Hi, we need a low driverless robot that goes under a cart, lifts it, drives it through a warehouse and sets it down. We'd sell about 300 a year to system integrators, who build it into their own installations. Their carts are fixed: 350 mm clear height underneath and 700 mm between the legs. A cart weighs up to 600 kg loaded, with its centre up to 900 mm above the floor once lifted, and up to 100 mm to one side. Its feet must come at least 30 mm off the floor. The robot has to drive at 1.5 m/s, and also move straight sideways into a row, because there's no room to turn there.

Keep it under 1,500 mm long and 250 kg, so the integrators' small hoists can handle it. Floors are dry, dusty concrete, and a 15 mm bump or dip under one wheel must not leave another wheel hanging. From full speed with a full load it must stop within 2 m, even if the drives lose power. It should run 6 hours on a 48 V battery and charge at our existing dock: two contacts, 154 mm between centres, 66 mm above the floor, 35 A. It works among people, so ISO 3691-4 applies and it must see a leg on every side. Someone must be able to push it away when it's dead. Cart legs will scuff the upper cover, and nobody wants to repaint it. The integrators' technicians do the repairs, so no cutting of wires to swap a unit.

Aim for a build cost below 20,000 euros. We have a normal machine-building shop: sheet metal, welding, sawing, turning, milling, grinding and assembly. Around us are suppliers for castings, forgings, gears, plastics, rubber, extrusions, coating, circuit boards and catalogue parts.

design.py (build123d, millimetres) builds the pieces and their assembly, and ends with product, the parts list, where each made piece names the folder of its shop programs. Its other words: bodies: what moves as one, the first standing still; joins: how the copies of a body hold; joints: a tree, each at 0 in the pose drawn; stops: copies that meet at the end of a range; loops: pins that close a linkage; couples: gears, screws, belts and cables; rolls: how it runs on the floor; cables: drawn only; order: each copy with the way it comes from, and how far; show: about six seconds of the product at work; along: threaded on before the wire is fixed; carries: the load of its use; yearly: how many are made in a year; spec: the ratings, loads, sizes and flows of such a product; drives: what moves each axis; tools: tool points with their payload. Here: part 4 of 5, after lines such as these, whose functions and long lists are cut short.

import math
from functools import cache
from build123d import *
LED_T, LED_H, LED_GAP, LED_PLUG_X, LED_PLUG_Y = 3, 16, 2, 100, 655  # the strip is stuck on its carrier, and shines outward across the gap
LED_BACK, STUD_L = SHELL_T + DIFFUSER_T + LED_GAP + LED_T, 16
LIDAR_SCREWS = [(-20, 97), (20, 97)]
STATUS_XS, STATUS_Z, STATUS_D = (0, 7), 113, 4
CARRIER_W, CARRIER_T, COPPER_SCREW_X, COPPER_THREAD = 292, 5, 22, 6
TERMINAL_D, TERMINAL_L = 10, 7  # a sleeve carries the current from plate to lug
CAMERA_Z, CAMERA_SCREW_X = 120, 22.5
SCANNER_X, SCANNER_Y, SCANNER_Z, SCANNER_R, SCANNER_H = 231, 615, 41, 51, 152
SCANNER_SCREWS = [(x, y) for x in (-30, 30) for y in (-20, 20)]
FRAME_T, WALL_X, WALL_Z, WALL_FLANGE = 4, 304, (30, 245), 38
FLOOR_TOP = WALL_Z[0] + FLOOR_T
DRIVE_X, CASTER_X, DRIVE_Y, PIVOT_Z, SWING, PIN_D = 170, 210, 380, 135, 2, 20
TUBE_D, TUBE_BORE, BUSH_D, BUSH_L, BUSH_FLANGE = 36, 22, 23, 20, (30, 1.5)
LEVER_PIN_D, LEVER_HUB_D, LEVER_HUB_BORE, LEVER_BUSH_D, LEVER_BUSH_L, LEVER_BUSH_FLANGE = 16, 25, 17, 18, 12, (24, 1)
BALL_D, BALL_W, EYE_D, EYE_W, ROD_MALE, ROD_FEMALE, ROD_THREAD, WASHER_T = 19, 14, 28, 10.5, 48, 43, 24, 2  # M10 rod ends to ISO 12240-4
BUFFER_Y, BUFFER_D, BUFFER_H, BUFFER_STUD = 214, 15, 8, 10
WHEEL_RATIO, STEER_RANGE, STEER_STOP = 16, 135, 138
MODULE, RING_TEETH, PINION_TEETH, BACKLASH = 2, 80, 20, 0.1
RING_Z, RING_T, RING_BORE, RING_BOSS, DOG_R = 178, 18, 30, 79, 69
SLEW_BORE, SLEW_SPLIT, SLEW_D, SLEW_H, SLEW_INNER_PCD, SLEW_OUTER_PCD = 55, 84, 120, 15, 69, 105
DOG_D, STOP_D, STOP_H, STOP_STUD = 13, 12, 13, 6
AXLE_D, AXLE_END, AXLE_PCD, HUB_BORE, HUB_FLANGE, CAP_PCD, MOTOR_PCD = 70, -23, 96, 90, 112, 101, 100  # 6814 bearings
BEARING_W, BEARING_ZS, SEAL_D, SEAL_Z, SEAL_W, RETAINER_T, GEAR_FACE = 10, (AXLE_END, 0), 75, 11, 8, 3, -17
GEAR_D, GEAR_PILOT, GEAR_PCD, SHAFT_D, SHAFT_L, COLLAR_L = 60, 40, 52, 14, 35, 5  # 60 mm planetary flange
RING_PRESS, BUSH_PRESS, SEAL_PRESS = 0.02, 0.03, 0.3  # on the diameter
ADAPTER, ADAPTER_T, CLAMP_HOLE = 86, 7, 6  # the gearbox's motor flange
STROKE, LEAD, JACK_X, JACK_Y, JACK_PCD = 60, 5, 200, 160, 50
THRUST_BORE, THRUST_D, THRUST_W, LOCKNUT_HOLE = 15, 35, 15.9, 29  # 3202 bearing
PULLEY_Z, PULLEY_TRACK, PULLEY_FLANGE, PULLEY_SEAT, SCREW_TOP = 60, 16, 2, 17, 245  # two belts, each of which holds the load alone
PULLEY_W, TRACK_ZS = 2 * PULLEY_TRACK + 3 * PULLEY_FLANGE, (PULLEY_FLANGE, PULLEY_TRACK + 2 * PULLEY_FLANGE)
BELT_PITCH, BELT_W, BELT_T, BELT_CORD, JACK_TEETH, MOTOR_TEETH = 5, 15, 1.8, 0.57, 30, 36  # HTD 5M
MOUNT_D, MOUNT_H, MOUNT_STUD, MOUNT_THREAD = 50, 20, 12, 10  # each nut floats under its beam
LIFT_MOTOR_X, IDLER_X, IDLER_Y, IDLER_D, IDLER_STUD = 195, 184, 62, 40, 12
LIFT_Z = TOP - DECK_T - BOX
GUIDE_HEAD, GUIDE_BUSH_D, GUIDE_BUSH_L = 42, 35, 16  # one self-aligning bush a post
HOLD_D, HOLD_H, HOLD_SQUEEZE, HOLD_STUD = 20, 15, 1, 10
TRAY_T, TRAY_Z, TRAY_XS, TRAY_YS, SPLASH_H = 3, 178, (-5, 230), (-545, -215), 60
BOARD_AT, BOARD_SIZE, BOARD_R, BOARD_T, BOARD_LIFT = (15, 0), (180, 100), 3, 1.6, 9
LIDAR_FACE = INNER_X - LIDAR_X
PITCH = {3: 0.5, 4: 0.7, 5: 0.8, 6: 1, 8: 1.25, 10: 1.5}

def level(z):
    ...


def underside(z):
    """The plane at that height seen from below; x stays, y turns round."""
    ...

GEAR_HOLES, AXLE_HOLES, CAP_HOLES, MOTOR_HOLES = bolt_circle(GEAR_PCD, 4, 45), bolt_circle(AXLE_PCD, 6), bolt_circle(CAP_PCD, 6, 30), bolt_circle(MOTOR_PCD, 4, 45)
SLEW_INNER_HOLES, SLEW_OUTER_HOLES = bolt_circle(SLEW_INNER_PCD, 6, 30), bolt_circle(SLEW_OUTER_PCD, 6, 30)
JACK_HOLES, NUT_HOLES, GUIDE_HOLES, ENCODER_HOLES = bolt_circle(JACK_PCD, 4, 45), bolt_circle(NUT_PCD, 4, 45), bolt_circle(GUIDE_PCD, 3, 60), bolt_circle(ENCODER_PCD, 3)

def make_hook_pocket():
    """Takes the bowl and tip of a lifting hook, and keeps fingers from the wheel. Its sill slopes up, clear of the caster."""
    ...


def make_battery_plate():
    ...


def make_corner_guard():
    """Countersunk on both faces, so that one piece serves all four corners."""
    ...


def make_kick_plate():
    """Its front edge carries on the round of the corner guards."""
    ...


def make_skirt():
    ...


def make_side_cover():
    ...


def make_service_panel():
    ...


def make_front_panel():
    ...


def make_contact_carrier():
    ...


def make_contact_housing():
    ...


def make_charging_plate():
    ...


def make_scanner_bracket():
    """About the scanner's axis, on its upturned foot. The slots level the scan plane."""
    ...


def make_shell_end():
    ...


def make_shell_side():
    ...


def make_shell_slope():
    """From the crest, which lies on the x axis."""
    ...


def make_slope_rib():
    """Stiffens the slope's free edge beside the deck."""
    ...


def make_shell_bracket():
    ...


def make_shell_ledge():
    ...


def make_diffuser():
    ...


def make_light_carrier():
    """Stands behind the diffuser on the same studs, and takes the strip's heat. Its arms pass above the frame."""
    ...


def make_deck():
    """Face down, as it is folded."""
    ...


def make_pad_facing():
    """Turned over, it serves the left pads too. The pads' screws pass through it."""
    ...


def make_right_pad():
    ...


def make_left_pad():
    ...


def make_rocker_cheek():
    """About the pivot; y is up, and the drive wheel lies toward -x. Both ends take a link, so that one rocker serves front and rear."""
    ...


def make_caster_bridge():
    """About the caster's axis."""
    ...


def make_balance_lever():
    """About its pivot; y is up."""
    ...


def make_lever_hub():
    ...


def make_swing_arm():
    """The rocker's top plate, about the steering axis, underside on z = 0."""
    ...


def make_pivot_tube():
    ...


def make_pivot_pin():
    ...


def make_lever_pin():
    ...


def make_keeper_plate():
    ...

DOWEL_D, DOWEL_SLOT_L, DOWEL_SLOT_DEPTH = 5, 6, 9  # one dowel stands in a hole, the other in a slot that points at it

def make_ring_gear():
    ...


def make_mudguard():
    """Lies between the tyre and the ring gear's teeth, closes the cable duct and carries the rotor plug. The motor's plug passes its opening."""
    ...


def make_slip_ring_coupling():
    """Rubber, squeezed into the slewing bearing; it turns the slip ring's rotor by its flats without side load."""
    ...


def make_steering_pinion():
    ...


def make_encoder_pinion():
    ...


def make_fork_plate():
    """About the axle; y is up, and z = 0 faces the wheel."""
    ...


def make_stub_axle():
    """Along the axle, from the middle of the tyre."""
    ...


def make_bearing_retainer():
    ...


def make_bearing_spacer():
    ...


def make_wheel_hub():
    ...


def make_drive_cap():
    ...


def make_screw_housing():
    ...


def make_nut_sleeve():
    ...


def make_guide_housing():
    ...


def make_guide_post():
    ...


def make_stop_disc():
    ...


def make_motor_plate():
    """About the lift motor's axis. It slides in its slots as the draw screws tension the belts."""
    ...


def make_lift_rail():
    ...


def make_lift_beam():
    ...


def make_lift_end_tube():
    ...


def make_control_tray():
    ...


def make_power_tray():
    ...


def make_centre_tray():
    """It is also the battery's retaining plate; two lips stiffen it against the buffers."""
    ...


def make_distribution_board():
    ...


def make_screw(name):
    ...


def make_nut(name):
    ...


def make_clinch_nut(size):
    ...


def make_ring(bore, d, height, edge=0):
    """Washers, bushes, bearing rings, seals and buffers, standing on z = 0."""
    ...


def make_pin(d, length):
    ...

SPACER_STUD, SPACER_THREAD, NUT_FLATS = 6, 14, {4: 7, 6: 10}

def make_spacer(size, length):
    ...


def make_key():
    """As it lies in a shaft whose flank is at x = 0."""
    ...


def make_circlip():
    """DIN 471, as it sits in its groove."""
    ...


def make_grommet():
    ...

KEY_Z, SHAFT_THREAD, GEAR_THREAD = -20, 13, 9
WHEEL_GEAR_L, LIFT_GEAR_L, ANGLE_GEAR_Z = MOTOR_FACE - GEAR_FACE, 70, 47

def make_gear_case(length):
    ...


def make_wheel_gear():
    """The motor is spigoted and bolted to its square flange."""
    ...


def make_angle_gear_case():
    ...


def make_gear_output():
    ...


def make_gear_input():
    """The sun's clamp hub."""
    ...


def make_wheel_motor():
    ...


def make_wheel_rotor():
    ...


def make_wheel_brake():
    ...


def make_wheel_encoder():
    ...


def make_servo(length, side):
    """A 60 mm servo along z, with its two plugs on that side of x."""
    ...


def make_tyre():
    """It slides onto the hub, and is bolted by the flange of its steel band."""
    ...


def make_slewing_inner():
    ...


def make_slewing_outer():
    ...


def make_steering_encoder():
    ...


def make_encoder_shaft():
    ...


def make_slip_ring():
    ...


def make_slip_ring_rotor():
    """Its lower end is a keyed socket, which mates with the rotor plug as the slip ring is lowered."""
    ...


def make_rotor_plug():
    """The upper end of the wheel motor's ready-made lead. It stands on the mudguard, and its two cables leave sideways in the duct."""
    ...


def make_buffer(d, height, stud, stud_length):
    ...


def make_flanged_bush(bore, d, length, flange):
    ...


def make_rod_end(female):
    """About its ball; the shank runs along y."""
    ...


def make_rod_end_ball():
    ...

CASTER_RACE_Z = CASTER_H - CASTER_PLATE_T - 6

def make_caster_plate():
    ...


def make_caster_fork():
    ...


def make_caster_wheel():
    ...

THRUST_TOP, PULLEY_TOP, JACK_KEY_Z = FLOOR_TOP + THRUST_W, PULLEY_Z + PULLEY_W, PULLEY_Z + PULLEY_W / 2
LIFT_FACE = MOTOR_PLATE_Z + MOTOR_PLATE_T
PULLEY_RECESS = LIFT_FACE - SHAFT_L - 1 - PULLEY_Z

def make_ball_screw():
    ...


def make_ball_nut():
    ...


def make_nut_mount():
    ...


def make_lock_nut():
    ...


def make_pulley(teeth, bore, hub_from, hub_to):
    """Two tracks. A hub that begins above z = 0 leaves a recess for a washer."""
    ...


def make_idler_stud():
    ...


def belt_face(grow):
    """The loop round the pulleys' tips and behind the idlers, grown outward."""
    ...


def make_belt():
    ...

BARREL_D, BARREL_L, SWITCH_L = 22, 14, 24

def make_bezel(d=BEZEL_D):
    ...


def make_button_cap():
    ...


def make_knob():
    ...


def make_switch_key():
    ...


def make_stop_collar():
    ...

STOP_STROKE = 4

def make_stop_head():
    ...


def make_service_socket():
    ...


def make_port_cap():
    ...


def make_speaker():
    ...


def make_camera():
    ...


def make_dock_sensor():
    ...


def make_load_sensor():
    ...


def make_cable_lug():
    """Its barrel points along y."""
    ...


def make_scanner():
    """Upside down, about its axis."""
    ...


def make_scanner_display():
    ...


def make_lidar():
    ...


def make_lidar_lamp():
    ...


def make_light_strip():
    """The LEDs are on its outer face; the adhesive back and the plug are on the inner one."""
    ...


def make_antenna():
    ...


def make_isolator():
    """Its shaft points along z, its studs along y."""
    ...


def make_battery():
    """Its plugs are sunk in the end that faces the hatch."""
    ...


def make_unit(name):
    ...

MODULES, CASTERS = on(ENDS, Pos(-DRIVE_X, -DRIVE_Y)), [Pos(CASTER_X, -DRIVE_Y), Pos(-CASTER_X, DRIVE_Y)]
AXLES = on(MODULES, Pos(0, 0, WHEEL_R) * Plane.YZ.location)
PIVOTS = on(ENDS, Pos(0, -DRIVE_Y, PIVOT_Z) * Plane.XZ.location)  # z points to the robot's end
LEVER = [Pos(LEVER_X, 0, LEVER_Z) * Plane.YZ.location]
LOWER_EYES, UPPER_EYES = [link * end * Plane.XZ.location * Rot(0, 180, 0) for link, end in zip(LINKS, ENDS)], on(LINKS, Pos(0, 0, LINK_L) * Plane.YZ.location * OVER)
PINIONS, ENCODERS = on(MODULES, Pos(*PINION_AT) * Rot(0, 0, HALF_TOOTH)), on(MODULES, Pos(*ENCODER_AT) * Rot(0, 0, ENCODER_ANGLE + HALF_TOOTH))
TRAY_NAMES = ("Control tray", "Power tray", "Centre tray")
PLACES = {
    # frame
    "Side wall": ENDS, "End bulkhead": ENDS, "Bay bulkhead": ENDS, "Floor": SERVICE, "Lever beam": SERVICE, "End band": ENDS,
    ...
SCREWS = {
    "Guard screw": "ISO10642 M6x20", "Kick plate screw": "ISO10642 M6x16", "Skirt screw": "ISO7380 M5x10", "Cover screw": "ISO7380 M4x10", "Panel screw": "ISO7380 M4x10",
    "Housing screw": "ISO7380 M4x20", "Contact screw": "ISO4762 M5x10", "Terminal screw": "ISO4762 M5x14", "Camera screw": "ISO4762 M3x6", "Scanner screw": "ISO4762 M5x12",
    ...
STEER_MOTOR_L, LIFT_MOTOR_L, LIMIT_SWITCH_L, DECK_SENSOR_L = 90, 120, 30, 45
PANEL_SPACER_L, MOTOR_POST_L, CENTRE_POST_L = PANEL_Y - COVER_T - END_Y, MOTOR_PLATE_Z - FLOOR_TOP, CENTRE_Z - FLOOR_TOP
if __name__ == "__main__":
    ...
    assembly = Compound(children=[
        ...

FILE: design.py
        *[place * make_hook_pocket() for place in PLACES["Hook pocket"]],  # Hook pocket
        *[place * make_ring(5, 7.1, 10) for place in PLACES["Skirt standoff"]],  # Skirt standoff
        *[place * make_clinch_nut(6) for place in PLACES["Flange nut"]],  # Flange nut
        *[place * make_grommet() for place in PLACES["Grommet"]],  # Grommet
        *[place * make_corner_guard() for place in PLACES["Corner guard"]],  # Corner guard
        *[place * make_screw(SCREWS["Guard screw"]) for place in PLACES["Guard screw"]],  # Guard screw
        *[place * make_kick_plate() for place in PLACES["Kick plate"]],  # Kick plate
        *[place * make_screw(SCREWS["Kick plate screw"]) for place in PLACES["Kick plate screw"]],  # Kick plate screw
        *[place * make_skirt() for place in PLACES["Skirt"]],  # Skirt
        *[place * make_screw(SCREWS["Skirt screw"]) for place in PLACES["Skirt screw"]],  # Skirt screw
        *[place * make_side_cover() for place in PLACES["Side cover"]],  # Side cover
        *[place * make_antenna() for place in PLACES["Antenna"]],  # Antenna
        *[place * make_screw(SCREWS["Cover screw"]) for place in PLACES["Cover screw"]],  # Cover screw
        PLACES["Service panel"][0] * make_service_panel(),  # Service panel-1
        PLACES["Front panel"][0] * make_front_panel(),  # Front panel-1
        *[place * make_spacer(4, PANEL_SPACER_L) for place in PLACES["Panel spacer"]],  # Panel spacer
        *[place * make_screw(SCREWS["Panel screw"]) for place in PLACES["Panel screw"]],  # Panel screw
        PLACES["Contact carrier"][0] * make_contact_carrier(),  # Contact carrier-1
        *[place * make_contact_housing() for place in PLACES["Contact housing"]],  # Contact housing
        *[place * make_charging_plate() for place in PLACES["Charging plate"]],  # Charging plate
        *[place * make_screw(SCREWS["Housing screw"]) for place in PLACES["Housing screw"]],  # Housing screw
        *[place * make_screw(SCREWS["Contact screw"]) for place in PLACES["Contact screw"]],  # Contact screw
        *[place * make_screw(SCREWS["Terminal screw"]) for place in PLACES["Terminal screw"]],  # Terminal screw
        *[place * make_ring(5.3, TERMINAL_D, TERMINAL_L) for place in PLACES["Terminal sleeve"]],  # Terminal sleeve

        *[place * make_cable_lug() for place in PLACES["Cable lug"]],  # Cable lug
        *[place * make_clinch_nut(4) for place in PLACES["Service panel nut"]],  # Service panel nut
        PLACES["Dock sensor"][0] * make_dock_sensor(),  # Dock sensor-1
        PLACES["Dock lens"][0] * make_pin(10, 4),  # Dock lens-1
        PLACES["Dock sensor nut"][0] * make_nut("ISO4035 M12x1"),  # Dock sensor nut-1
        PLACES["Key switch"][0] * make_bezel(26),  # Key switch-1
        PLACES["Switch key"][0] * make_switch_key(),  # Switch key-1
        PLACES["Mode selector"][0] * make_bezel(),  # Mode selector-1
        PLACES["Mode knob"][0] * make_knob(),  # Mode knob-1
        PLACES["Reset button"][0] * make_bezel(),  # Reset button-1
        PLACES["Reset cap"][0] * make_button_cap(),  # Reset cap-1
        PLACES["Brake selector"][0] * make_bezel(),  # Brake selector-1
        PLACES["Brake knob"][0] * make_knob(),  # Brake knob-1
        *[place * make_stop_collar() for place in PLACES["Stop button"]],  # Stop button
        *[place * make_stop_head() for place in PLACES["Stop head"]],  # Stop head
        PLACES["Speaker"][0] * make_speaker(),  # Speaker-1
        *[place * make_nut("M22") for place in PLACES["Service nut"]],  # Service nut
        *[place * make_nut("M22") for place in PLACES["Front nut"]],  # Front nut
        PLACES["Camera"][0] * make_camera(),  # Camera-1
        *[place * make_screw(SCREWS["Camera screw"]) for place in PLACES["Camera screw"]],  # Camera screw
        *[place * make_service_socket() for place in PLACES["Service socket"]],  # Service socket
        *[place * make_nut("M22") for place in PLACES["Socket nut"]],  # Socket nut
        *[place * make_port_cap() for place in PLACES["Port cap"]],  # Port cap
        *[place * make_scanner() for place in PLACES["Scanner"]],  # Scanner
        *[place * make_scanner_display() for place in PLACES["Scanner display"]],  # Scanner display
        *[place * make_pin(STATUS_D, 4) for place in PLACES["Scanner lamp"]],  # Scanner lamp
        *[place * make_scanner_bracket() for place in PLACES["Scanner bracket"]],  # Scanner bracket
        *[place * make_screw(SCREWS["Scanner screw"]) for place in PLACES["Scanner screw"]],  # Scanner screw
        *[place * make_screw(SCREWS["Levelling screw"]) for place in PLACES["Levelling screw"]],  # Levelling screw
        *[place * make_lidar() for place in PLACES["Side scanner"]],  # Side scanner
        *[place * make_lidar_lamp() for place in PLACES["Side scanner lamp"]],  # Side scanner lamp
        *[place * make_screw(SCREWS["Side scanner screw"]) for place in PLACES["Side scanner screw"]],  # Side scanner screw
        *[place * make_shell_end() for place in PLACES["Shell end"]],  # Shell end
        *[place * make_shell_side() for place in PLACES["Shell side"]],  # Shell side
        *[place * make_shell_slope() for place in PLACES["Shell slope"]],  # Shell slope
        *[place * make_shell_bracket() for place in PLACES["Shell bracket"]],  # Shell bracket
        *[place * make_screw(SCREWS["Shell screw"]) for place in PLACES["Shell screw"]],  # Shell screw
        *[place * make_slope_rib() for place in PLACES["Slope rib"]],  # Slope rib
        *[place * make_shell_ledge() for place in PLACES["Shell ledge"]],  # Shell ledge
        PLACES["Tail diffuser"][0] * make_diffuser(),  # Tail diffuser-1
        PLACES["Head diffuser"][0] * make_diffuser(),  # Head diffuser-1
        *[place * make_light_strip() for place in PLACES["Light strip"]],  # Light strip
        *[place * make_light_carrier() for place in PLACES["Light carrier"]],  # Light carrier
        *[place * make_ring(4.3, 8, LED_GAP + LED_T) for place in PLACES["Light spacer"]],  # Light spacer
        *[place * make_pin(4, STUD_L) for place in PLACES["Weld stud"]],  # Weld stud
        *[place * make_nut("ISO10511 M4") for place in PLACES["Diffuser nut"]],  # Diffuser nut
        PLACES["Deck"][0] * make_deck(),  # Deck-1
        *[place * make_right_pad() for place in PLACES["Right pad"]],  # Right pad
        *[place * make_left_pad() for place in PLACES["Left pad"]],  # Left pad
        *[place * make_pad_facing() for place in PLACES["Pad facing"]],  # Pad facing
        *[place * make_screw(SCREWS["Pad screw"]) for place in PLACES["Pad screw"]],  # Pad screw
        PLACES["Load sensor"][0] * make_load_sensor(),  # Load sensor-1
        PLACES["Load sensor nut"][0] * make_nut("M22"),  # Load sensor nut-1
        *[place * make_caster_plate() for place in PLACES["Caster plate"]],  # Caster plate
        *[place * make_caster_fork() for place in PLACES["Caster fork"]],  # Caster fork
        *[place * make_caster_wheel() for place in PLACES["Caster wheel"]],  # Caster wheel
        *[place * make_screw(SCREWS["Caster bolt"]) for place in PLACES["Caster bolt"]],  # Caster bolt
        *[place * make_nut("ISO7040 M10") for place in PLACES["Caster nut"]],  # Caster nut
        *[place * make_swing_arm() for place in PLACES["Swing arm"]],  # Swing arm
        *[place * make_rocker_cheek() for place in PLACES["Rocker cheek"]],  # Rocker cheek
        *[place * make_caster_bridge() for place in PLACES["Caster bridge"]],  # Caster bridge
        *[place * make_pivot_tube() for place in PLACES["Pivot tube"]],  # Pivot tube
        *[place * make_flanged_bush(PIN_D, BUSH_D, BUSH_L, BUSH_FLANGE) for place in PLACES["Pivot bush"]],  # Pivot bush
        *[place * make_pivot_pin() for place in PLACES["Pivot pin"]],  # Pivot pin
        *[place * make_keeper_plate() for place in PLACES["Keeper plate"]],  # Keeper plate
        *[place * make_screw(SCREWS["Keeper screw"]) for place in PLACES["Keeper screw"]],  # Keeper screw
        PLACES["Balance lever"][0] * make_balance_lever(),  # Balance lever-1
        PLACES["Lever hub"][0] * make_lever_hub(),  # Lever hub-1
        *[place * make_flanged_bush(LEVER_PIN_D, LEVER_BUSH_D, LEVER_BUSH_L, LEVER_BUSH_FLANGE) for place in PLACES["Lever bush"]],  # Lever bush
        PLACES["Lever pin"][0] * make_lever_pin(),  # Lever pin-1
        *[place * make_buffer(BUFFER_D, BUFFER_H, 4, BUFFER_STUD) for place in PLACES["Bump buffer"]],  # Bump buffer
        *[place * make_rod_end(False) for place in PLACES["Lower rod end"]],  # Lower rod end
        *[place * make_rod_end_ball() for place in PLACES["Lower ball"]],  # Lower ball
        *[place * make_rod_end(True) for place in PLACES["Upper rod end"]],  # Upper rod end
        *[place * make_rod_end_ball() for place in PLACES["Upper ball"]],  # Upper ball
        *[place * make_nut("ISO4035 M10") for place in PLACES["Link nut"]],  # Link nut
        *[place * make_ring(10.5, 20, WASHER_T) for place in PLACES["Link washer"]],  # Link washer
        *[place * make_screw(SCREWS["Lower link bolt"]) for place in PLACES["Lower link bolt"]],  # Lower link bolt
        *[place * make_screw(SCREWS["Upper link bolt"]) for place in PLACES["Upper link bolt"]],  # Upper link bolt
        *[place * make_ring_gear() for place in PLACES["Ring gear"]],  # Ring gear
        *[place * make_screw(SCREWS["Steering dog"]) for place in PLACES["Steering dog"]],  # Steering dog
        *[place * make_buffer(STOP_D, STOP_H, STOP_STUD, 10) for place in PLACES["Steering stop"]],  # Steering stop
        *[place * make_slewing_inner() for place in PLACES["Slewing inner ring"]],  # Slewing inner ring
        *[place * make_slewing_outer() for place in PLACES["Slewing outer ring"]],  # Slewing outer ring
        *[place * make_screw(SCREWS["Inner ring screw"]) for place in PLACES["Inner ring screw"]],  # Inner ring screw
        *[place * make_screw(SCREWS["Outer ring screw"]) for place in PLACES["Outer ring screw"]],  # Outer ring screw
        *[place * make_angle_gear_case() for place in PLACES["Steering gear"]],  # Steering gear
        *[place * make_servo(STEER_MOTOR_L, 1) for place in PLACES["Steering motor"]],  # Steering motor
        *[place * make_gear_output() for place in PLACES["Steering gear output"]],  # Steering gear output
        *[place * make_screw(SCREWS["Steering gear screw"]) for place in PLACES["Steering gear screw"]],  # Steering gear screw
        *[place * make_key() for place in PLACES["Pinion key"]],  # Pinion key
        *[place * make_steering_pinion() for place in PLACES["Steering pinion"]],  # Steering pinion
        *[place * make_ring(5.5, 18, 2) for place in PLACES["Pinion washer"]],  # Pinion washer
        *[place * make_screw(SCREWS["Pinion screw"]) for place in PLACES["Pinion screw"]],  # Pinion screw
        *[place * make_steering_encoder() for place in PLACES["Steering encoder"]],  # Steering encoder
        *[place * make_encoder_shaft() for place in PLACES["Encoder shaft"]],  # Encoder shaft
        *[place * make_screw(SCREWS["Encoder screw"]) for place in PLACES["Encoder screw"]],  # Encoder screw
        *[place * make_encoder_pinion() for place in PLACES["Encoder pinion"]],  # Encoder pinion
        *[place * make_screw(SCREWS["Encoder set screw"]) for place in PLACES["Encoder set screw"]],  # Encoder set screw
        *[place * make_slip_ring() for place in PLACES["Slip ring"]],  # Slip ring
        *[place * make_slip_ring_rotor() for place in PLACES["Slip ring rotor"]],  # Slip ring rotor
        *[place * make_screw(SCREWS["Slip ring screw"]) for place in PLACES["Slip ring screw"]],  # Slip ring screw
        *[place * make_slip_ring_coupling() for place in PLACES["Slip ring coupling"]],  # Slip ring coupling
        *[place * make_rotor_plug() for place in PLACES["Rotor plug"]],  # Rotor plug
        *[place * make_mudguard() for place in PLACES["Mudguard"]],  # Mudguard
        *[place * make_screw(SCREWS["Mudguard screw"]) for place in PLACES["Mudguard screw"]],  # Mudguard screw
        *[place * make_fork_plate() for place in PLACES["Fork plate"]],  # Fork plate
        *[place * make_screw(SCREWS["Fork screw"]) for place in PLACES["Fork screw"]],  # Fork screw
        *[place * make_pin(DOWEL_D, 16) for place in PLACES["Fork dowel"]],  # Fork dowel
        *[place * make_stub_axle() for place in PLACES["Stub axle"]],  # Stub axle
        *[place * make_screw(SCREWS["Axle screw"]) for place in PLACES["Axle screw"]],  # Axle screw
        *[place * make_wheel_gear() for place in PLACES["Wheel gear"]],  # Wheel gear
        *[place * make_gear_input() for place in PLACES["Wheel gear input"]],  # Wheel gear input
        *[place * make_gear_output() for place in PLACES["Wheel gear output"]],  # Wheel gear output
        *[place * make_key() for place in PLACES["Wheel key"]],  # Wheel key
        *[place * make_bearing_retainer() for place in PLACES["Bearing retainer"]],  # Bearing retainer
        *[place * make_screw(SCREWS["Retainer screw"]) for place in PLACES["Retainer screw"]],  # Retainer screw
        *[place * make_ring(AXLE_D, SEAL_D + 1, BEARING_W) for place in PLACES["Wheel bearing inner ring"]],  # Wheel bearing inner ring
        *[place * make_ring(SEAL_D + 1.2, HUB_BORE, BEARING_W, 0.5) for place in PLACES["Wheel bearing outer ring"]],  # Wheel bearing outer ring
        *[place * make_bearing_spacer() for place in PLACES["Bearing spacer"]],  # Bearing spacer
        *[place * make_screw(SCREWS["Cap set screw"]) for place in PLACES["Cap set screw"]],  # Cap set screw
        *[place * make_ring(SEAL_D, HUB_BORE + SEAL_PRESS, SEAL_W, 0.5) for place in PLACES["Lip seal"]],  # Lip seal
        *[place * make_wheel_hub() for place in PLACES["Wheel hub"]],  # Wheel hub
        *[place * make_tyre() for place in PLACES["Tyre"]],  # Tyre
        *[place * make_screw(SCREWS["Tyre screw"]) for place in PLACES["Tyre screw"]],  # Tyre screw
        *[place * make_drive_cap() for place in PLACES["Drive cap"]],  # Drive cap
        *[place * make_screw(SCREWS["Cap screw"]) for place in PLACES["Cap screw"]],  # Cap screw
        *[place * make_wheel_motor() for place in PLACES["Wheel motor"]],  # Wheel motor
        *[place * make_wheel_rotor() for place in PLACES["Wheel rotor"]],  # Wheel rotor
        *[place * make_wheel_brake() for place in PLACES["Wheel brake"]],  # Wheel brake
        *[place * make_wheel_encoder() for place in PLACES["Wheel encoder"]],  # Wheel encoder
        *[place * make_screw(SCREWS["Wheel motor screw"]) for place in PLACES["Wheel motor screw"]],  # Wheel motor screw
        *[place * make_ball_screw() for place in PLACES["Ball screw"]],  # Ball screw
        *[place * make_ball_nut() for place in PLACES["Ball nut"]],  # Ball nut
        *[place * make_nut_sleeve() for place in PLACES["Nut sleeve"]],  # Nut sleeve
        *[place * make_screw(SCREWS["Ball nut screw"]) for place in PLACES["Ball nut screw"]],  # Ball nut screw
        *[place * make_key() for place in PLACES["Screw key"]],  # Screw key
        *[place * make_pulley(JACK_TEETH, PULLEY_SEAT, THRUST_TOP - PULLEY_Z, PULLEY_W) for place in PLACES["Screw pulley"]],  # Screw pulley
        *[place * make_screw_housing() for place in PLACES["Screw housing"]],  # Screw housing
        *[place * make_ring(THRUST_BORE, 21.4, THRUST_W) for place in PLACES["Thrust inner ring"]],  # Thrust inner ring
        *[place * make_ring(21.6, THRUST_D, THRUST_W, 0.5) for place in PLACES["Thrust outer ring"]],  # Thrust outer ring
        *[place * make_lock_nut() for place in PLACES["Lock nut"]],  # Lock nut
        *[place * make_screw(SCREWS["Jack screw"]) for place in PLACES["Jack screw"]],  # Jack screw
        *[place * make_nut_mount() for place in PLACES["Nut mount"]],  # Nut mount
        *[place * make_screw(SCREWS["Mount bolt"]) for place in PLACES["Mount bolt"]],  # Mount bolt
        *[place * make_idler_stud() for place in PLACES["Idler stud"]],  # Idler stud
        *[place * make_nut("ISO4035 M10") for place in PLACES["Idler nut"]],  # Idler nut
        *[place * make_ring(12.1, IDLER_D, PULLEY_W, 1) for place in PLACES["Idler roller"]],  # Idler roller
        *[place * make_belt() for place in PLACES["Lift belt"]],  # Lift belt
        *[place * make_screw(SCREWS["Draw screw"]) for place in PLACES["Draw screw"]],  # Draw screw
        *[place * make_spacer(6, MOTOR_POST_L) for place in PLACES["Motor post"]],  # Motor post
        PLACES["Motor plate"][0] * make_motor_plate(),  # Motor plate-1
        *[place * make_screw(SCREWS["Tension screw"]) for place in PLACES["Tension screw"]],  # Tension screw
        PLACES["Lift gear"][0] * make_gear_case(LIFT_GEAR_L),  # Lift gear-1
        PLACES["Lift motor"][0] * make_servo(LIFT_MOTOR_L, -1),  # Lift motor-1
        PLACES["Lift gear output"][0] * make_gear_output(),  # Lift gear output-1
        *[place * make_screw(SCREWS["Lift gear screw"]) for place in PLACES["Lift gear screw"]],  # Lift gear screw
        PLACES["Pulley key"][0] * make_key(),  # Pulley key-1
        PLACES["Motor pulley"][0] * make_pulley(MOTOR_TEETH, SHAFT_D, PULLEY_RECESS, LIFT_FACE - COLLAR_L - PULLEY_Z),  # Motor pulley-1
        PLACES["Pulley washer"][0] * make_ring(5.5, 18, 2),  # Pulley washer-1
        PLACES["Pulley screw"][0] * make_screw(SCREWS["Pulley screw"]),  # Pulley screw-1
        *[place * make_pin(12, LIMIT_SWITCH_L) for place in PLACES["Limit switch"]],  # Limit switch
        *[place * make_nut("ISO4035 M12x1") for place in PLACES["Limit switch nut"]],  # Limit switch nut
        *[place * make_pin(12, DECK_SENSOR_L) for place in PLACES["Deck sensor"]],  # Deck sensor
        *[place * make_nut("ISO4035 M12x1") for place in PLACES["Deck sensor nut"]],  # Deck sensor nut
        *[place * make_guide_housing() for place in PLACES["Guide housing"]],  # Guide housing
        *[place * make_ring(PIN_D, GUIDE_BUSH_D, GUIDE_BUSH_L, 0.5) for place in PLACES["Guide bush"]],  # Guide bush
        *[place * make_screw(SCREWS["Guide screw"]) for place in PLACES["Guide screw"]],  # Guide screw
        *[place * make_guide_post() for place in PLACES["Guide post"]],  # Guide post
        *[place * make_circlip() for place in PLACES["Post circlip"]],  # Post circlip
        *[place * make_stop_disc() for place in PLACES["Stop disc"]],  # Stop disc
        *[place * make_screw(SCREWS["Stop disc screw"]) for place in PLACES["Stop disc screw"]],  # Stop disc screw
        *[place * make_lift_rail() for place in PLACES["Lift rail"]],  # Lift rail
        *[place * make_lift_beam() for place in PLACES["Lift beam"]],  # Lift beam
        *[place * make_lift_end_tube() for place in PLACES["Lift end tube"]],  # Lift end tube
        *[place * make_screw(SCREWS["Lift frame bolt"]) for place in PLACES["Lift frame bolt"]],  # Lift frame bolt
        PLACES["Control tray"][0] * make_control_tray(),  # Control tray-1
        PLACES["Power tray"][0] * make_power_tray(),  # Power tray-1
        *[place * make_screw(SCREWS["Tray screw"]) for place in PLACES["Tray screw"]],  # Tray screw
        PLACES["Battery"][0] * make_battery(),  # Battery-1
        PLACES["Battery plate"][0] * make_battery_plate(),  # Battery plate-1
        *[place * make_buffer(HOLD_D, HOLD_H, 4, HOLD_STUD) for place in PLACES["Battery buffer"]],  # Battery buffer
        *[place * make_nut("ISO10511 M4") for place in PLACES["Buffer nut"]],  # Buffer nut
        *[place * make_screw(SCREWS["Battery plate screw"]) for place in PLACES["Battery plate screw"]],  # Battery plate screw
        *[place * make_spacer(6, CENTRE_POST_L) for place in PLACES["Centre post"]],  # Centre post
        PLACES["Centre tray"][0] * make_centre_tray(),  # Centre tray-1
        *[place * make_screw(SCREWS["Centre tray screw"]) for place in PLACES["Centre tray screw"]],  # Centre tray screw
        PLACES["Distribution board"][0] * make_distribution_board(),  # Distribution board-1
        *[place * make_ring(3, 4.2, TRAY_T + BOARD_LIFT) for place in PLACES["Board standoff"]],  # Board standoff
        *[place * make_screw(SCREWS["Board screw"]) for place in PLACES["Board screw"]],  # Board screw
        PLACES["Isolator"][0] * make_isolator(),  # Isolator-1
        PLACES["Isolator nut"][0] * make_nut("M22"),  # Isolator nut-1
        *[place * make_unit("Amplifier") for place in PLACES["Amplifier"]],  # Amplifier
        PLACES["Computer"][0] * make_unit("Computer"),  # Computer-1
        PLACES["Safety controller"][0] * make_unit("Safety controller"),  # Safety controller-1
        *[place * make_unit("Contactor") for place in PLACES["Contactor"]],  # Contactor
        PLACES["Precharge contactor"][0] * make_unit("Precharge contactor"),  # Precharge contactor-1
        PLACES["Charge diode"][0] * make_unit("Charge diode"),  # Charge diode-1
        PLACES["Brake release"][0] * make_unit("Brake release"),  # Brake release-1
        PLACES["Brake relay"][0] * make_unit("Brake relay"),  # Brake relay-1
        PLACES["Bus block"][0] * make_unit("Bus block"),  # Bus block-1
        PLACES["Main fuse"][0] * make_unit("Main fuse"),  # Main fuse-1
        PLACES["Converter"][0] * make_unit("Converter"),  # Converter-1
        PLACES["Router"][0] * make_unit("Router"),  # Router-1
        PLACES["Gyroscope"][0] * make_unit("Gyroscope"),  # Gyroscope-1
        PLACES["Braking resistor"][0] * make_unit("Braking resistor"),  # Braking resistor-1
        *[place * make_screw(SCREWS["Control unit screw"]) for place in PLACES["Control unit screw"]],  # Control unit screw
        *[place * make_screw(SCREWS["Power unit screw"]) for place in PLACES["Power unit screw"]],  # Power unit screw
        *[place * make_screw(SCREWS["Centre unit screw"]) for place in PLACES["Centre unit screw"]],  # Centre unit screw
        *[place * make_screw(SCREWS["Resistor screw"]) for place in PLACES["Resistor screw"]],  # Resistor screw
        *[place * make_clinch_nut(4) for place in PLACES["Control tray nut"]],  # Control tray nut
        *[place * make_clinch_nut(4) for place in PLACES["Power tray nut"]],  # Power tray nut
        *[place * make_clinch_nut(4) for place in PLACES["Centre tray nut"]],  # Centre tray nut
    ])


# ================================================================ the pieces
STEEL, SHEET, STAINLESS, ALLOY, SHEET_ALLOY, ACETAL = "mild steel S235", "steel DC01", "stainless steel 304", "aluminium 6061-T6", "aluminium 5052-H32", "acetal (POM)"
BLACK, COVER_BLACK, ZINC, BLUED, BRUSHED, ANODISED, DARK = "#17181d paint", "#262a36 paint", "zinc steel", "blackened steel", "stainless steel", "aluminium", "black plastic"
FRAME = ["Side wall", "End bulkhead", "Bay bulkhead", "Floor", "Tray ledge", "Lever beam", "Pivot lug", "Cheek", "Corner shelf", "Switch bracket", "Isolator bracket", "Deck sensor bracket"]
STRONG_STEEL = "structural steel S355"
MADE = {
    **dict.fromkeys(FRAME, (STEEL, BLACK)),
    **dict.fromkeys(["Swing arm", "Rocker cheek", "Caster bridge", "Pivot tube", "Balance lever", "Lever hub", "Lift rail", "Lift beam", "Lift end tube"], (STRONG_STEEL, BLACK)),
    **dict.fromkeys(["End band", "Skirt"], (SHEET, COVER_BLACK)), **dict.fromkeys(["Service panel", "Front panel"], (STRONG_STEEL, COVER_BLACK)),
    **dict.fromkeys(["Shell end", "Shell side", "Shell slope", "Slope rib", "Shell bracket", "Shell ledge", "Deck"], (STAINLESS, BRUSHED)),
    **dict.fromkeys(["Keeper plate", "Bearing retainer", "Bearing spacer", "Motor plate", "Stop disc"], (STEEL, ZINC)),
    **dict.fromkeys(["Fork plate", "Screw housing", "Nut sleeve", "Guide housing"], (ALLOY, ANODISED)),
    **dict.fromkeys(["Scanner bracket", "Control tray", "Power tray", "Centre tray", "Battery plate", "Mudguard", "Light carrier"], (SHEET_ALLOY, ANODISED)),
    **dict.fromkeys(["Right pad", "Left pad", "Kick plate"], (SHEET_ALLOY, BLACK)),
    **dict.fromkeys(["Ring gear", "Stub axle", "Encoder pinion", "Wheel hub"], ("steel C45", BLUED)),
    **dict.fromkeys(["Pivot pin", "Lever pin", "Guide post"], ("hardened shaft steel", "steel")),
    **dict.fromkeys(["Belt guard", "Hook pocket"], (SHEET, BLACK)), "Corner guard": (STEEL, COVER_BLACK), "Side cover": ("ABS", "#2a3040 plastic"),
    "Tail diffuser": ("PC", "#ff5a50 plastic"), "Head diffuser": ("PC", "white plastic"),
    "Contact carrier": (ACETAL, "#12558c plastic"), "Contact housing": (ACETAL, "#cdbcbc plastic"), "Charging plate": ("copper", "copper"),
    **dict.fromkeys(["Steering pinion", "Drive cap"], ("alloy steel 42CrMo4", BLUED)),
    "Distribution board": ("FR4", "green plastic"), "Slip ring coupling": ("rubber", "black rubber"), "Pad facing": ("rubber NBR", "black rubber"),
}


def thread(male, d, start, end, pitch=None):
    return {"male": male, "d": d, "pitch": pitch or PITCH[d], "from": list(start), "to": list(end)}


def threads(plane, spots, d, depth):
    return [thread(False, d, plane.from_local_coords((*spot, 0)), plane.from_local_coords((*spot, -depth))) for spot in spots]


def bought(name, finish, grams, material="steel", **more):
    return {"bought": name, "finish": finish, "material": material, "grams": grams, **more}


def spacer(size, length):
    return bought(f"hexagon spacer M{size} x {length}, male and female", ZINC, round(length * size * size / 55),
                  threads=[thread(True, size, (0, 0, 0), (0, 0, -SPACER_STUD)), *threads(level(length), [(0, 0)], size, SPACER_THREAD)])


BARREL = [thread(True, BARREL_D, (0, 0, 0), (0, 0, -BARREL_L), 1.5)]
GEAR_THREADS, SHAFT_END = threads(underside(0), GEAR_HOLES, 5, GEAR_THREAD), threads(underside(-SHAFT_L), [(0, 0)], 5, SHAFT_THREAD)
WHEEL_SERVO = "brushless servo motor 48 V 500 W 3000 rpm, with 24 V 1.5 Nm spring brake and two-channel safety encoder"
WHEEL_GEARBOX = "two-stage planetary gearbox 60 mm, 16:1, 44 Nm, with clamp hub and motor flange"
STEER_SERVO = "servo gear motor 48 V 200 W with encoder and right-angle planetary gearbox 25:1"
LIFT_SERVO = "servo gear motor 48 V 400 W with brake, encoder and planetary gearbox 20:1"
SLEWING = "sealed four-point slewing bearing 55 x 120 x 15"
ABSOLUTE = "two-channel absolute multi-turn safety encoder 58 mm, PL d, 24 V, shaft 10 x 20 with a flat"
SLIP_RING = "slip ring 56 mm on its own ball bearings: three rings for 20 A, 45 A peak, two for the brake, ten screened for the encoder; keyed socket in the rotor"
MALE_END, FEMALE_END = (f"rod end M10 {kind}, maintenance-free, 28 kN" for kind in ("male", "female"))
CASTER = "twin-wheel swivel castor 100 mm, polyurethane treads, 30 mm trail, 400 kg"
BALL_SCREW = "ball screw 20 x 5 with flanged nut and wipers, ends machined"
THRUST_BEARING = "sealed double-row angular contact ball bearing 3202-2RS, 15 x 35 x 15.9, greased for life"
IDLER = "smooth belt idler 40 x 38 on an M10 stud"
SCANNER = "safety laser scanner 270 degrees, PL d, with Ethernet, 24 V 8 W"
LIDAR = "compact safety laser scanner 180 degrees, PL d, with Ethernet, 24 V 4 W"
STOP = "emergency stop button 22 mm, two break contacts, twist release"
KEY_SWITCH, MODE, RESET, RELEASE = "key switch 22 mm, on and off, two contacts", "selector switch 22 mm, three positions", "illuminated push button 22 mm 24 V", "selector switch 22 mm, spring return"
DOCK = "photoelectric dock sensor M12 24 V"
BELT_LENGTH = BELT_PITCH * round(belt_face(BELT_CORD).face().outer_wire().length / BELT_PITCH)
BOUGHT = {
    **{name: {"bought": size} for name, size in SCREWS.items()},
    **{name: {"bought": SCREWS[name], "finish": BLUED} for name in ("Skirt screw", "Cover screw", "Panel screw", "Pad screw", "Side scanner screw", "Draw screw")},
    "Housing screw": {"bought": SCREWS["Housing screw"], "finish": BRUSHED},
    "Skirt standoff": {"bought": "STANDOFF M5x10"}, "Board standoff": {"bought": "STANDOFF M3x12"},
    "Flange nut": {"bought": "CLINCH M6"}, **{f"{name} nut": {"bought": "CLINCH M4"} for name in (*TRAY_NAMES, "Service panel")},
    **dict.fromkeys(["Diffuser nut", "Buffer nut"], {"bought": "ISO10511 M4"}), "Caster nut": {"bought": "ISO7040 M10"}, "Fork dowel": {"bought": "ISO2338 5x16"},
    **dict.fromkeys(["Dock sensor nut", "Limit switch nut", "Deck sensor nut"], {"bought": "ISO4035 M12x1"}),
    **dict.fromkeys(["Service nut", "Front nut", "Socket nut", "Load sensor nut", "Isolator nut"],
                    bought("panel nut M22 x 1.5", "nickel", 6, "brass", threads=[thread(False, BARREL_D, (0, 0, 0), (0, 0, 4), 1.5)])),
    **dict.fromkeys(["Pinion key", "Wheel key", "Screw key", "Pulley key"], bought("parallel key DIN 6885 A 5 x 5 x 25", "steel", 5)),
    **dict.fromkeys(["Pinion washer", "Pulley washer"], bought("washer DIN 440 M5", ZINC, 4)),
    "Weld stud": bought(f"weld stud M4 x {STUD_L}, stainless", BRUSHED, 1.6, STAINLESS, threads=[thread(True, 4, (0, 0, 1), (0, 0, STUD_L))]),
    "Light spacer": bought("spacer sleeve 4.3 x 8 x 5, aluminium", ANODISED, 0.5, "aluminium"),
    "Post circlip": bought("circlip DIN 471 20 x 1.2", BLUED, 1.3, "spring steel", flexible=True),
    "Battery buffer": bought("rubber buffer 20 x 15, 55 Shore A, on an M4 stud", "black rubber", 9, "rubber", threads=[thread(True, 4, (0, 0, 0), (0, 0, HOLD_STUD))]),
    "Panel spacer": spacer(4, PANEL_SPACER_L), "Motor post": spacer(6, MOTOR_POST_L), "Centre post": spacer(6, CENTRE_POST_L),
    "Grommet": bought("cable grommet 100 x 44", "black rubber", 12, "rubber"),
    "Caster plate": bought(CASTER, ZINC, 900), "Caster fork": bought(CASTER, ZINC, 1000), "Caster wheel": bought(CASTER, "#b5622a plastic", 650, "polyurethane on cast iron"),
    "Pivot bush": bought("flanged self-lubricating bronze bush 20 x 23 x 20", "bronze", 22, "bronze"),
    "Lever bush": bought("flanged self-lubricating bronze bush 16 x 18 x 12", "bronze", 8, "bronze"),
    "Guide bush": bought("self-aligning plain bush 20 x 35 x 16 for sliding shafts, self-lubricating, 3 degrees", "bronze", 60, "bronze"),
    "Bump buffer": bought("rubber buffer 15 x 8 on an M4 stud", "black rubber", 4, "rubber", threads=[thread(True, 4, (0, 0, 0), (0, 0, BUFFER_STUD))]),
    "Lower rod end": bought(MALE_END, ZINC, 50, threads=[thread(True, 10, (0, ROD_MALE - 29, 0), (0, ROD_MALE, 0))]), "Lower ball": bought(MALE_END, "steel", 16),
    "Upper rod end": bought(FEMALE_END, ZINC, 60, threads=[thread(False, 10, (0, ROD_FEMALE, 0), (0, ROD_FEMALE - ROD_THREAD, 0))]), "Upper ball": bought(FEMALE_END, "steel", 16),
    "Link nut": {"bought": "ISO4035 M10"}, "Link washer": {"bought": "ISO7089 M10"},
    "Slip ring": bought(SLIP_RING, ANODISED, 300, "aluminium"), "Slip ring rotor": bought(SLIP_RING, "steel", 120),
    "Rotor plug": bought("keyed right-angle hybrid plug, size M23, push-in, on a ready-made servo lead: three contacts for 20 A, 45 A peak, twelve for brake and encoder", DARK, 45, "plastic"),
    "Steering stop": bought("rubber-faced stop 12 x 13 on an M6 stud", "black rubber", 8, threads=[thread(True, STOP_STUD, (0, 0, 0), (0, 0, 10))]),
    "Slewing inner ring": bought(SLEWING, "steel", 350), "Slewing outer ring": bought(SLEWING, "steel", 650, threads=threads(level(SLEW_H), SLEW_OUTER_HOLES, 5, SLEW_H)),
    "Steering gear": bought(STEER_SERVO, ANODISED, 1400, threads=GEAR_THREADS), "Steering motor": bought(STEER_SERVO, BLACK, 950),
    "Steering gear output": bought(STEER_SERVO, "steel", 280, threads=SHAFT_END),
    "Steering encoder": bought(ABSOLUTE, ANODISED, 320, "aluminium", threads=threads(underside(0), ENCODER_HOLES, 3, 6)), "Encoder shaft": bought(ABSOLUTE, "steel", 25),
    "Wheel gear": bought(WHEEL_GEARBOX, BLUED, 850, threads=[*GEAR_THREADS, *threads(level(WHEEL_GEAR_L), MOTOR_HOLES, 5, ADAPTER_T)]), "Wheel gear input": bought(WHEEL_GEARBOX, "steel", 60),
    "Wheel gear output": bought(WHEEL_GEARBOX, "steel", 280, threads=SHAFT_END),
    "Wheel motor": bought(WHEEL_SERVO, BLACK, 1600), "Wheel rotor": bought(WHEEL_SERVO, "steel", 700), "Wheel brake": bought(WHEEL_SERVO, ZINC, 420),
    "Wheel encoder": bought(WHEEL_SERVO, DARK, 80, "plastic"),
    "Wheel bearing inner ring": bought("sealed ball bearing 6814 C3, 70 x 90 x 10", "steel", 50), "Wheel bearing outer ring": bought("sealed ball bearing 6814 C3, 70 x 90 x 10", "steel", 85),
    "Lip seal": bought("radial lip seal 75 x 90 x 8, NBR", "black rubber", 25, "rubber NBR"),
    "Tyre": bought("bolt-on tyre 165 x 50, bore 135, six holes, 92 Shore A polyurethane on a flanged steel band, 500 kg", "#b5622a plastic", 830, "polyurethane on steel"),
    "Ball screw": bought(BALL_SCREW, "steel", 480, threads=[thread(True, THRUST_BORE, (0, 0, WALL_Z[0] - 1), (0, 0, FLOOR_TOP + 1), 1)]), "Ball nut": bought(BALL_SCREW, "steel", 380),
    "Nut mount": bought("rubber-metal mount 50 x 20, 70 Shore A, M8 stud and M8 thread, 4 kN", "black rubber", 110, "rubber on steel",
                        threads=[thread(True, 8, (0, 0, 0), (0, 0, -MOUNT_STUD)), *threads(level(MOUNT_H), [(0, 0)], 8, MOUNT_THREAD)]),
    "Lock nut": bought("bearing lock nut KM2, M15 x 1", "steel", 10, threads=[thread(False, THRUST_BORE, (0, 0, 0), (0, 0, -5), 1)]),
    "Thrust inner ring": bought(THRUST_BEARING, "steel", 20), "Thrust outer ring": bought(THRUST_BEARING, "steel", 45),
    "Screw pulley": bought("two-track timing pulley HTD 5M-15, 30 teeth, bore 17 with keyway", ANODISED, 160, "aluminium"),
    "Motor pulley": bought("two-track timing pulley HTD 5M-15, 36 teeth, bore 14 with keyway", ANODISED, 240, "aluminium"),
    "Lift belt": bought(f"toothed belt HTD {BELT_LENGTH}-5M-15, steel cord, 975 N, one of a matched pair", "black rubber", 115, "rubber"),
    "Idler stud": bought(IDLER, ZINC, 125, threads=[thread(True, 10, (0, 0, 0), (0, 0, -IDLER_STUD))]), "Idler nut": {"bought": "ISO4035 M10"}, "Idler roller": bought(IDLER, "steel", 200),
    "Lift gear": bought(LIFT_SERVO, BLUED, 850, threads=GEAR_THREADS), "Lift motor": bought(LIFT_SERVO, BLACK, 1800), "Lift gear output": bought(LIFT_SERVO, "steel", 280, threads=SHAFT_END),
    "Limit switch": bought("inductive proximity sensor M12 x 30, 24 V, 4 mm on steel and aluminium", "nickel", 20, "brass", threads=[thread(True, 12, (0, 0, 0), (0, 0, LIMIT_SWITCH_L), 1)]),
    "Deck sensor": bought("fail-safe inductive sensor M12 x 45, PL d, two OSSD outputs, 24 V, 4 mm", "yellow plastic", 30, "brass", threads=[thread(True, 12, (0, 0, 0), (0, 0, DECK_SENSOR_L), 1)]),
    "Key switch": bought(KEY_SWITCH, BLUED, 45, threads=BARREL), "Switch key": bought(KEY_SWITCH, "nickel", 10, "brass"),
    "Mode selector": bought(MODE, "chrome", 45, threads=BARREL), "Mode knob": bought(MODE, DARK, 4, "plastic"),
    "Reset button": bought(RESET, "chrome", 40, threads=BARREL), "Reset cap": bought(RESET, "#dcd8d2 plastic", 2, "plastic"),
    "Brake selector": bought(RELEASE, "chrome", 45, threads=BARREL), "Brake knob": bought(RELEASE, DARK, 4, "plastic"),
    "Stop button": bought(STOP, "#f2b52c plastic", 35, "plastic", threads=BARREL), "Stop head": bought(STOP, "#d81838 plastic", 12, "plastic"),
    "Speaker": bought("panel speaker 24 V 3 W", DARK, 35, "plastic", threads=BARREL),
    "Service socket": bought("panel Ethernet socket 22 mm with flap", DARK, 20, "plastic", threads=BARREL), "Port cap": bought("rubber dust cap 16 x 10", "black rubber", 1, "rubber"),
    "Camera": bought("depth camera 90 x 25 x 25, USB 5 V 3 W", "dark grey paint", 75, "aluminium", threads=threads(underside(0), [(-CAMERA_SCREW_X, 0), (CAMERA_SCREW_X, 0)], 3, 6)),
    "Dock sensor": bought(DOCK, "nickel", 25, "brass", threads=[thread(True, 12, (0, 0, CARRIER_T), (0, 0, -SWITCH_L), 1)]), "Dock lens": bought(DOCK, DARK, 1, "plastic"),
    "Cable lug": bought("cable lug 10 mm2, M5", "tin", 5, "copper"), "Terminal sleeve": bought("spacer sleeve 5.3 x 10 x 7, tinned brass", "tin", 3, "brass"),
    "Load sensor": bought("capacitive load sensor with flat face 80 mm, 24 V", "#8b8d92 plastic", 35, "plastic", threads=BARREL),
    "Scanner": bought(SCANNER, "#0c0c10 plastic", 1190, "aluminium", threads=threads(level(SCANNER_H), SCANNER_SCREWS, 5, 10)),
    "Scanner display": bought(SCANNER, "#19e68c plastic", 10, "PC"), "Scanner lamp": bought(SCANNER, "#d8c060 plastic", 0.1, "PC"),
    "Side scanner": bought(LIDAR, DARK, 400, "plastic", threads=threads(Plane.YZ.offset(LIDAR_FACE), LIDAR_SCREWS, 4, 8)), "Side scanner lamp": bought(LIDAR, "#19e68c plastic", 1, "PC"),
    "Light strip": bought("self-adhesive flexible dotless LED strip 24 V 10 W, 16 x 3", "white plastic", 55, "silicone"),
    "Antenna": bought("self-adhesive WLAN antenna", DARK, 15, "plastic"),
    "Isolator": bought("battery isolator switch 60 V 100 A", "red plastic", 190, "plastic", threads=[thread(True, BARREL_D, (0, 0, 0), (0, 0, 12), 1.5)]),
    "Battery": bought("lithium battery pack 48 V 36 Ah, 80 A, in a steel case, with protection circuit, thermistors, CAN and quick-release plugs", "#35507a paint", 22000),
    "Amplifier": bought("servo amplifier 48 V 15 A, 45 A peak, CAN, with 24 V logic input, safe torque off, a brake output on its own 24 V input, and an auxiliary port", "#2d3f66 paint", 380, "aluminium"),
    "Computer": bought("fanless computer 24 V 30 W", ANODISED, 1100, "aluminium"), "Safety controller": bought("safety controller 24 V 6 W with plug-in terminals", "yellow plastic", 600, "plastic"),
    "Contactor": bought("contactor 60 V 100 A, 24 V coil", DARK, 300, "plastic"), "Precharge contactor": bought("contactor 60 V 100 A, 24 V coil, with precharge resistor", DARK, 330, "plastic"),

    "Charge diode": bought("ideal-diode module 80 V 60 A, 4 W, with a second, fused 5 A diode outlet", ANODISED, 130, "aluminium"),
    "Brake relay": bought("safety relay module 24 V, PL e: two force-guided relays in series, three paths for 3 A DC-13, feedback contacts", "yellow plastic", 190, "plastic"),
    "Brake release": bought("brake release unit 24 V 2 A, with its own NiMH buffer of 0.8 Ah and trickle charger", "grey plastic", 380, "plastic"),
    "Bus block": bought("three-pole distribution block 125 A with fused outlets", "grey plastic", 350, "plastic"),
    "Main fuse": bought("fuse 80 V 63 A in its holder", DARK, 110, "plastic"), "Converter": bought("DC converter 48 V to 24 V 200 W, short-circuit proof, with remote switch and a second, decoupled input", ANODISED, 550, "aluminium"),
    "Router": bought("WLAN router with eight Ethernet ports, 24 V 5 W", "dark grey paint", 280, "aluminium"), "Gyroscope": bought("inertial sensor 5 V", "#c8641e paint", 45, "aluminium"),
    "Braking resistor": bought("braking resistor 3 ohm 200 W, aluminium clad", ANODISED, 200, "aluminium"),
}
FOLDERS = {"Tail diffuser": "diffuser", "Head diffuser": "diffuser"}
PIECES = {**{name: {"folder": FOLDERS.get(name, name.lower().replace(" ", "_")), "material": material, "finish": finish} for name, (material, finish) in MADE.items()}, **BOUGHT}


def every(*names, part=(0, 1)):
    """The copies of those pieces; part (k, n) takes the k-th of n equal shares."""
    k, n = part
    return [f"{name}-{i + 1}" for name in names for i in range(k * len(PLACES[name]) // n, (k + 1) * len(PLACES[name]) // n)]


def joined(how, name, *others):
    """Each copy of a piece with the copy of each other piece that it shares a place with."""
    return [[copy, every(other)[i * len(PLACES[other]) // len(PLACES[name])], how] for other in others for i, copy in enumerate(every(name))]


point = lambda place, *local: [round(v, 3) for v in (place * Pos(*local)).position]
way = lambda place, *local: [round(v, 4) for v in (place * Pos(*local)).position - place.position]
X, Y, Z = (1, 0, 0), (0, 1, 0), (0, 0, 1)
BACK_X, BACK_Y, DOWN = (-1, 0, 0), (0, -1, 0), (0, 0, -1)

# ================================================================ what moves
bodies, joints, loops, couples, drives, stops = {"frame": []}, [], [], [], [], []


def hinge(name, parent, copies, place, axis=Z, **more):
    bodies[name] = copies
    joints.append({"name": name, "type": "hinge", "on": parent, "moves": name, "at": point(place, 0, 0, 0), "axis": list(axis), **more})


hinge("balance lever", "frame", every("Balance lever", "Lever hub", "Lever bush", "Bump buffer", "Upper ball", "Upper link bolt"), LEVER[0], X)
for k, (end, module) in enumerate(zip("AB", MODULES)):
    mine, n = lambda *names: every(*names, part=(k, 2)), k + 1
    arm, link, fork, wheel = f"suspension {end}", f"link {end}", f"steering {end}", f"wheel {end}"
    hinge(arm, "frame", mine("Swing arm", "Rocker cheek", "Caster bridge", "Pivot tube", "Pivot bush", "Lower ball", "Link washer", "Lower link bolt", "Caster plate", "Caster bolt", "Caster nut",
                             "Steering stop", "Slewing outer ring", "Outer ring screw", "Steering gear", "Steering motor", "Steering gear screw", "Steering encoder", "Encoder screw",
                             "Slip ring", "Slip ring screw"), PIVOTS[k], way(module, *Y), range=[-SWING, SWING], holds_by="load")  # the floor sets it
    bodies[link] = mine("Lower rod end", "Link nut", "Upper rod end")
    joints.append({"name": link, "type": "ball", "on": arm, "moves": link, "at": point(LOWER_EYES[k], 0, 0, 0), "axis": Z})
    loops.append({"between": [link, "balance lever"], "type": "ball", "at": point(UPPER_EYES[k], 0, 0, 0), "axis": X})
    hinge(fork, arm, mine("Ring gear", "Steering dog", "Slewing inner ring", "Inner ring screw", "Slip ring rotor", "Rotor plug", "Slip ring coupling", "Mudguard", "Mudguard screw", "Fork plate", "Fork screw",
                          "Fork dowel", "Stub axle", "Axle screw", "Wheel gear", "Bearing retainer", "Retainer screw", "Wheel bearing inner ring", "Bearing spacer", "Wheel motor", "Wheel brake",
                          "Wheel encoder", "Wheel motor screw"), AXLES[k], range=[-STEER_RANGE, STEER_RANGE])
    hinge(wheel, fork, mine("Wheel hub", "Tyre", "Tyre screw", "Wheel bearing outer ring", "Lip seal", "Drive cap", "Cap screw", "Cap set screw", "Wheel gear output", "Wheel key"), AXLES[k], X)
    hinge(f"rotor {end}", fork, mine("Wheel rotor", "Wheel gear input"), AXLES[k], X)
    hinge(f"pinion {end}", arm, mine("Steering gear output", "Pinion key", "Steering pinion", "Pinion washer", "Pinion screw"), PINIONS[k] * Pos(0, 0, RING_Z))
    hinge(f"encoder {end}", arm, mine("Encoder shaft", "Encoder pinion", "Encoder set screw"), ENCODERS[k] * Pos(0, 0, RING_Z))
    hinge(f"caster swivel {end}", arm, mine("Caster fork"), CASTERS[k] * Pos(0, 0, CASTER_RACE_Z), holds_by="load")  # it swings free, and the floor trails it
    for i, copy in enumerate(mine("Caster wheel")):
        hinge(f"caster wheel {end}{i + 1}", f"caster swivel {end}", [copy], PLACES["Caster wheel"][2 * k + i], X)
    # Rotor and steering pinion drive the wheel and the fork; they are listed as following them
    couples += [{"follows": f"rotor {end}", "drive": wheel, "ratio": WHEEL_RATIO, "between": [f"Wheel gear input-{n}", f"Wheel gear output-{n}"], "unit": True},
                {"follows": f"pinion {end}", "drive": fork, "ratio": -RING_TEETH / PINION_TEETH, "between": [f"Steering pinion-{n}", f"Ring gear-{n}"]},
                {"follows": f"encoder {end}", "drive": fork, "ratio": -RING_TEETH / PINION_TEETH, "between": [f"Encoder pinion-{n}", f"Ring gear-{n}"]}]
    drives += [{"joint": wheel, "by": [f"Wheel motor-{n}", f"Wheel rotor-{n}"], "rated": 23, "peak": 60, "speed": 174 * 6, "brake": True},
               {"joint": fork, "by": [f"Steering gear-{n}", f"Steering gear output-{n}"], "rated": 40, "peak": 100, "speed": 90}]
    stops += [{"joint": arm, "at": side * SWING, "between": [buffer, "Side wall-1"]} for side, buffer in zip((-1, 1), every("Bump buffer"))]

bodies["deck"] = every("Deck", "Right pad", "Left pad", "Pad facing", "Pad screw", "Load sensor", "Load sensor nut", "Lift rail", "Lift beam", "Lift end tube", "Lift frame bolt",
                       "Guide post", "Post circlip", "Stop disc", "Stop disc screw", "Nut sleeve", "Nut mount", "Mount bolt", "Ball nut", "Ball nut screw")
joints.append({"name": "lift", "type": "slide", "on": "frame", "moves": "deck", "at": [0, 0, LIFT_Z], "axis": Z, "range": [0, STROKE]})
stops += [{"joint": "lift", "at": 0, "between": ["Lift rail-1", "Guide housing-1"]}, {"joint": "lift", "at": STROKE, "between": ["Stop disc-1", "Guide housing-1"]}]
# The motor's 36 teeth drive the 30 of all four screws through the twin belts, and the screws drive the deck; the couples are listed from the deck backward
for k, jack in enumerate(PLACES["Screw pulley"]):
    hinge(f"screw {k + 1}", "frame", every("Ball screw", "Screw key", "Screw pulley", "Thrust inner ring", "Lock nut", part=(k, 4)), jack)
    couples.append({"follows": f"screw {k + 1}", "drive": "lift", "ratio": -360 / LEAD, "between": [f"Ball screw-{k + 1}", f"Ball nut-{k + 1}"], "unit": True})
hinge("lift pulley", "frame", every("Lift gear output", "Pulley key", "Motor pulley", "Pulley washer", "Pulley screw"), PLACES["Motor pulley"][0])
couples.append({"follows": "lift pulley", "drive": "screw 2", "between": ["Screw pulley-2", "Motor pulley-1"], "belt": "Lift belt-1"})
for k, idler in enumerate(PLACES["Idler roller"]):
    hinge(f"idler {k + 1}", "frame", [f"Idler roller-{k + 1}"], idler)
    couples.append({"follows": f"idler {k + 1}", "drive": "screw 2", "between": [f"Idler roller-{k + 1}", "Screw pulley-2"], "belt": "Lift belt-2", "crossed": True})
drives.append({"joint": "lift", "by": ["Lift gear-1", "Lift gear output-1"], "rated": 8000, "peak": 12000, "speed": 15, "brake": True})  # the amplifier keeps these limits: 445 N on the two belts
for k, button in enumerate(PLACES["Stop head"]):
    name, pair = f"stop button {k + 1}", [f"Stop head-{k + 1}", f"Stop button-{k + 1}"]
    bodies[name] = pair[:1]
    joints.append({"name": name, "type": "slide", "on": "frame", "moves": name, "at": point(button, 0, 0, 0), "axis": way(button, *DOWN), "range": [0, STOP_STROKE], "holds_by": pair})
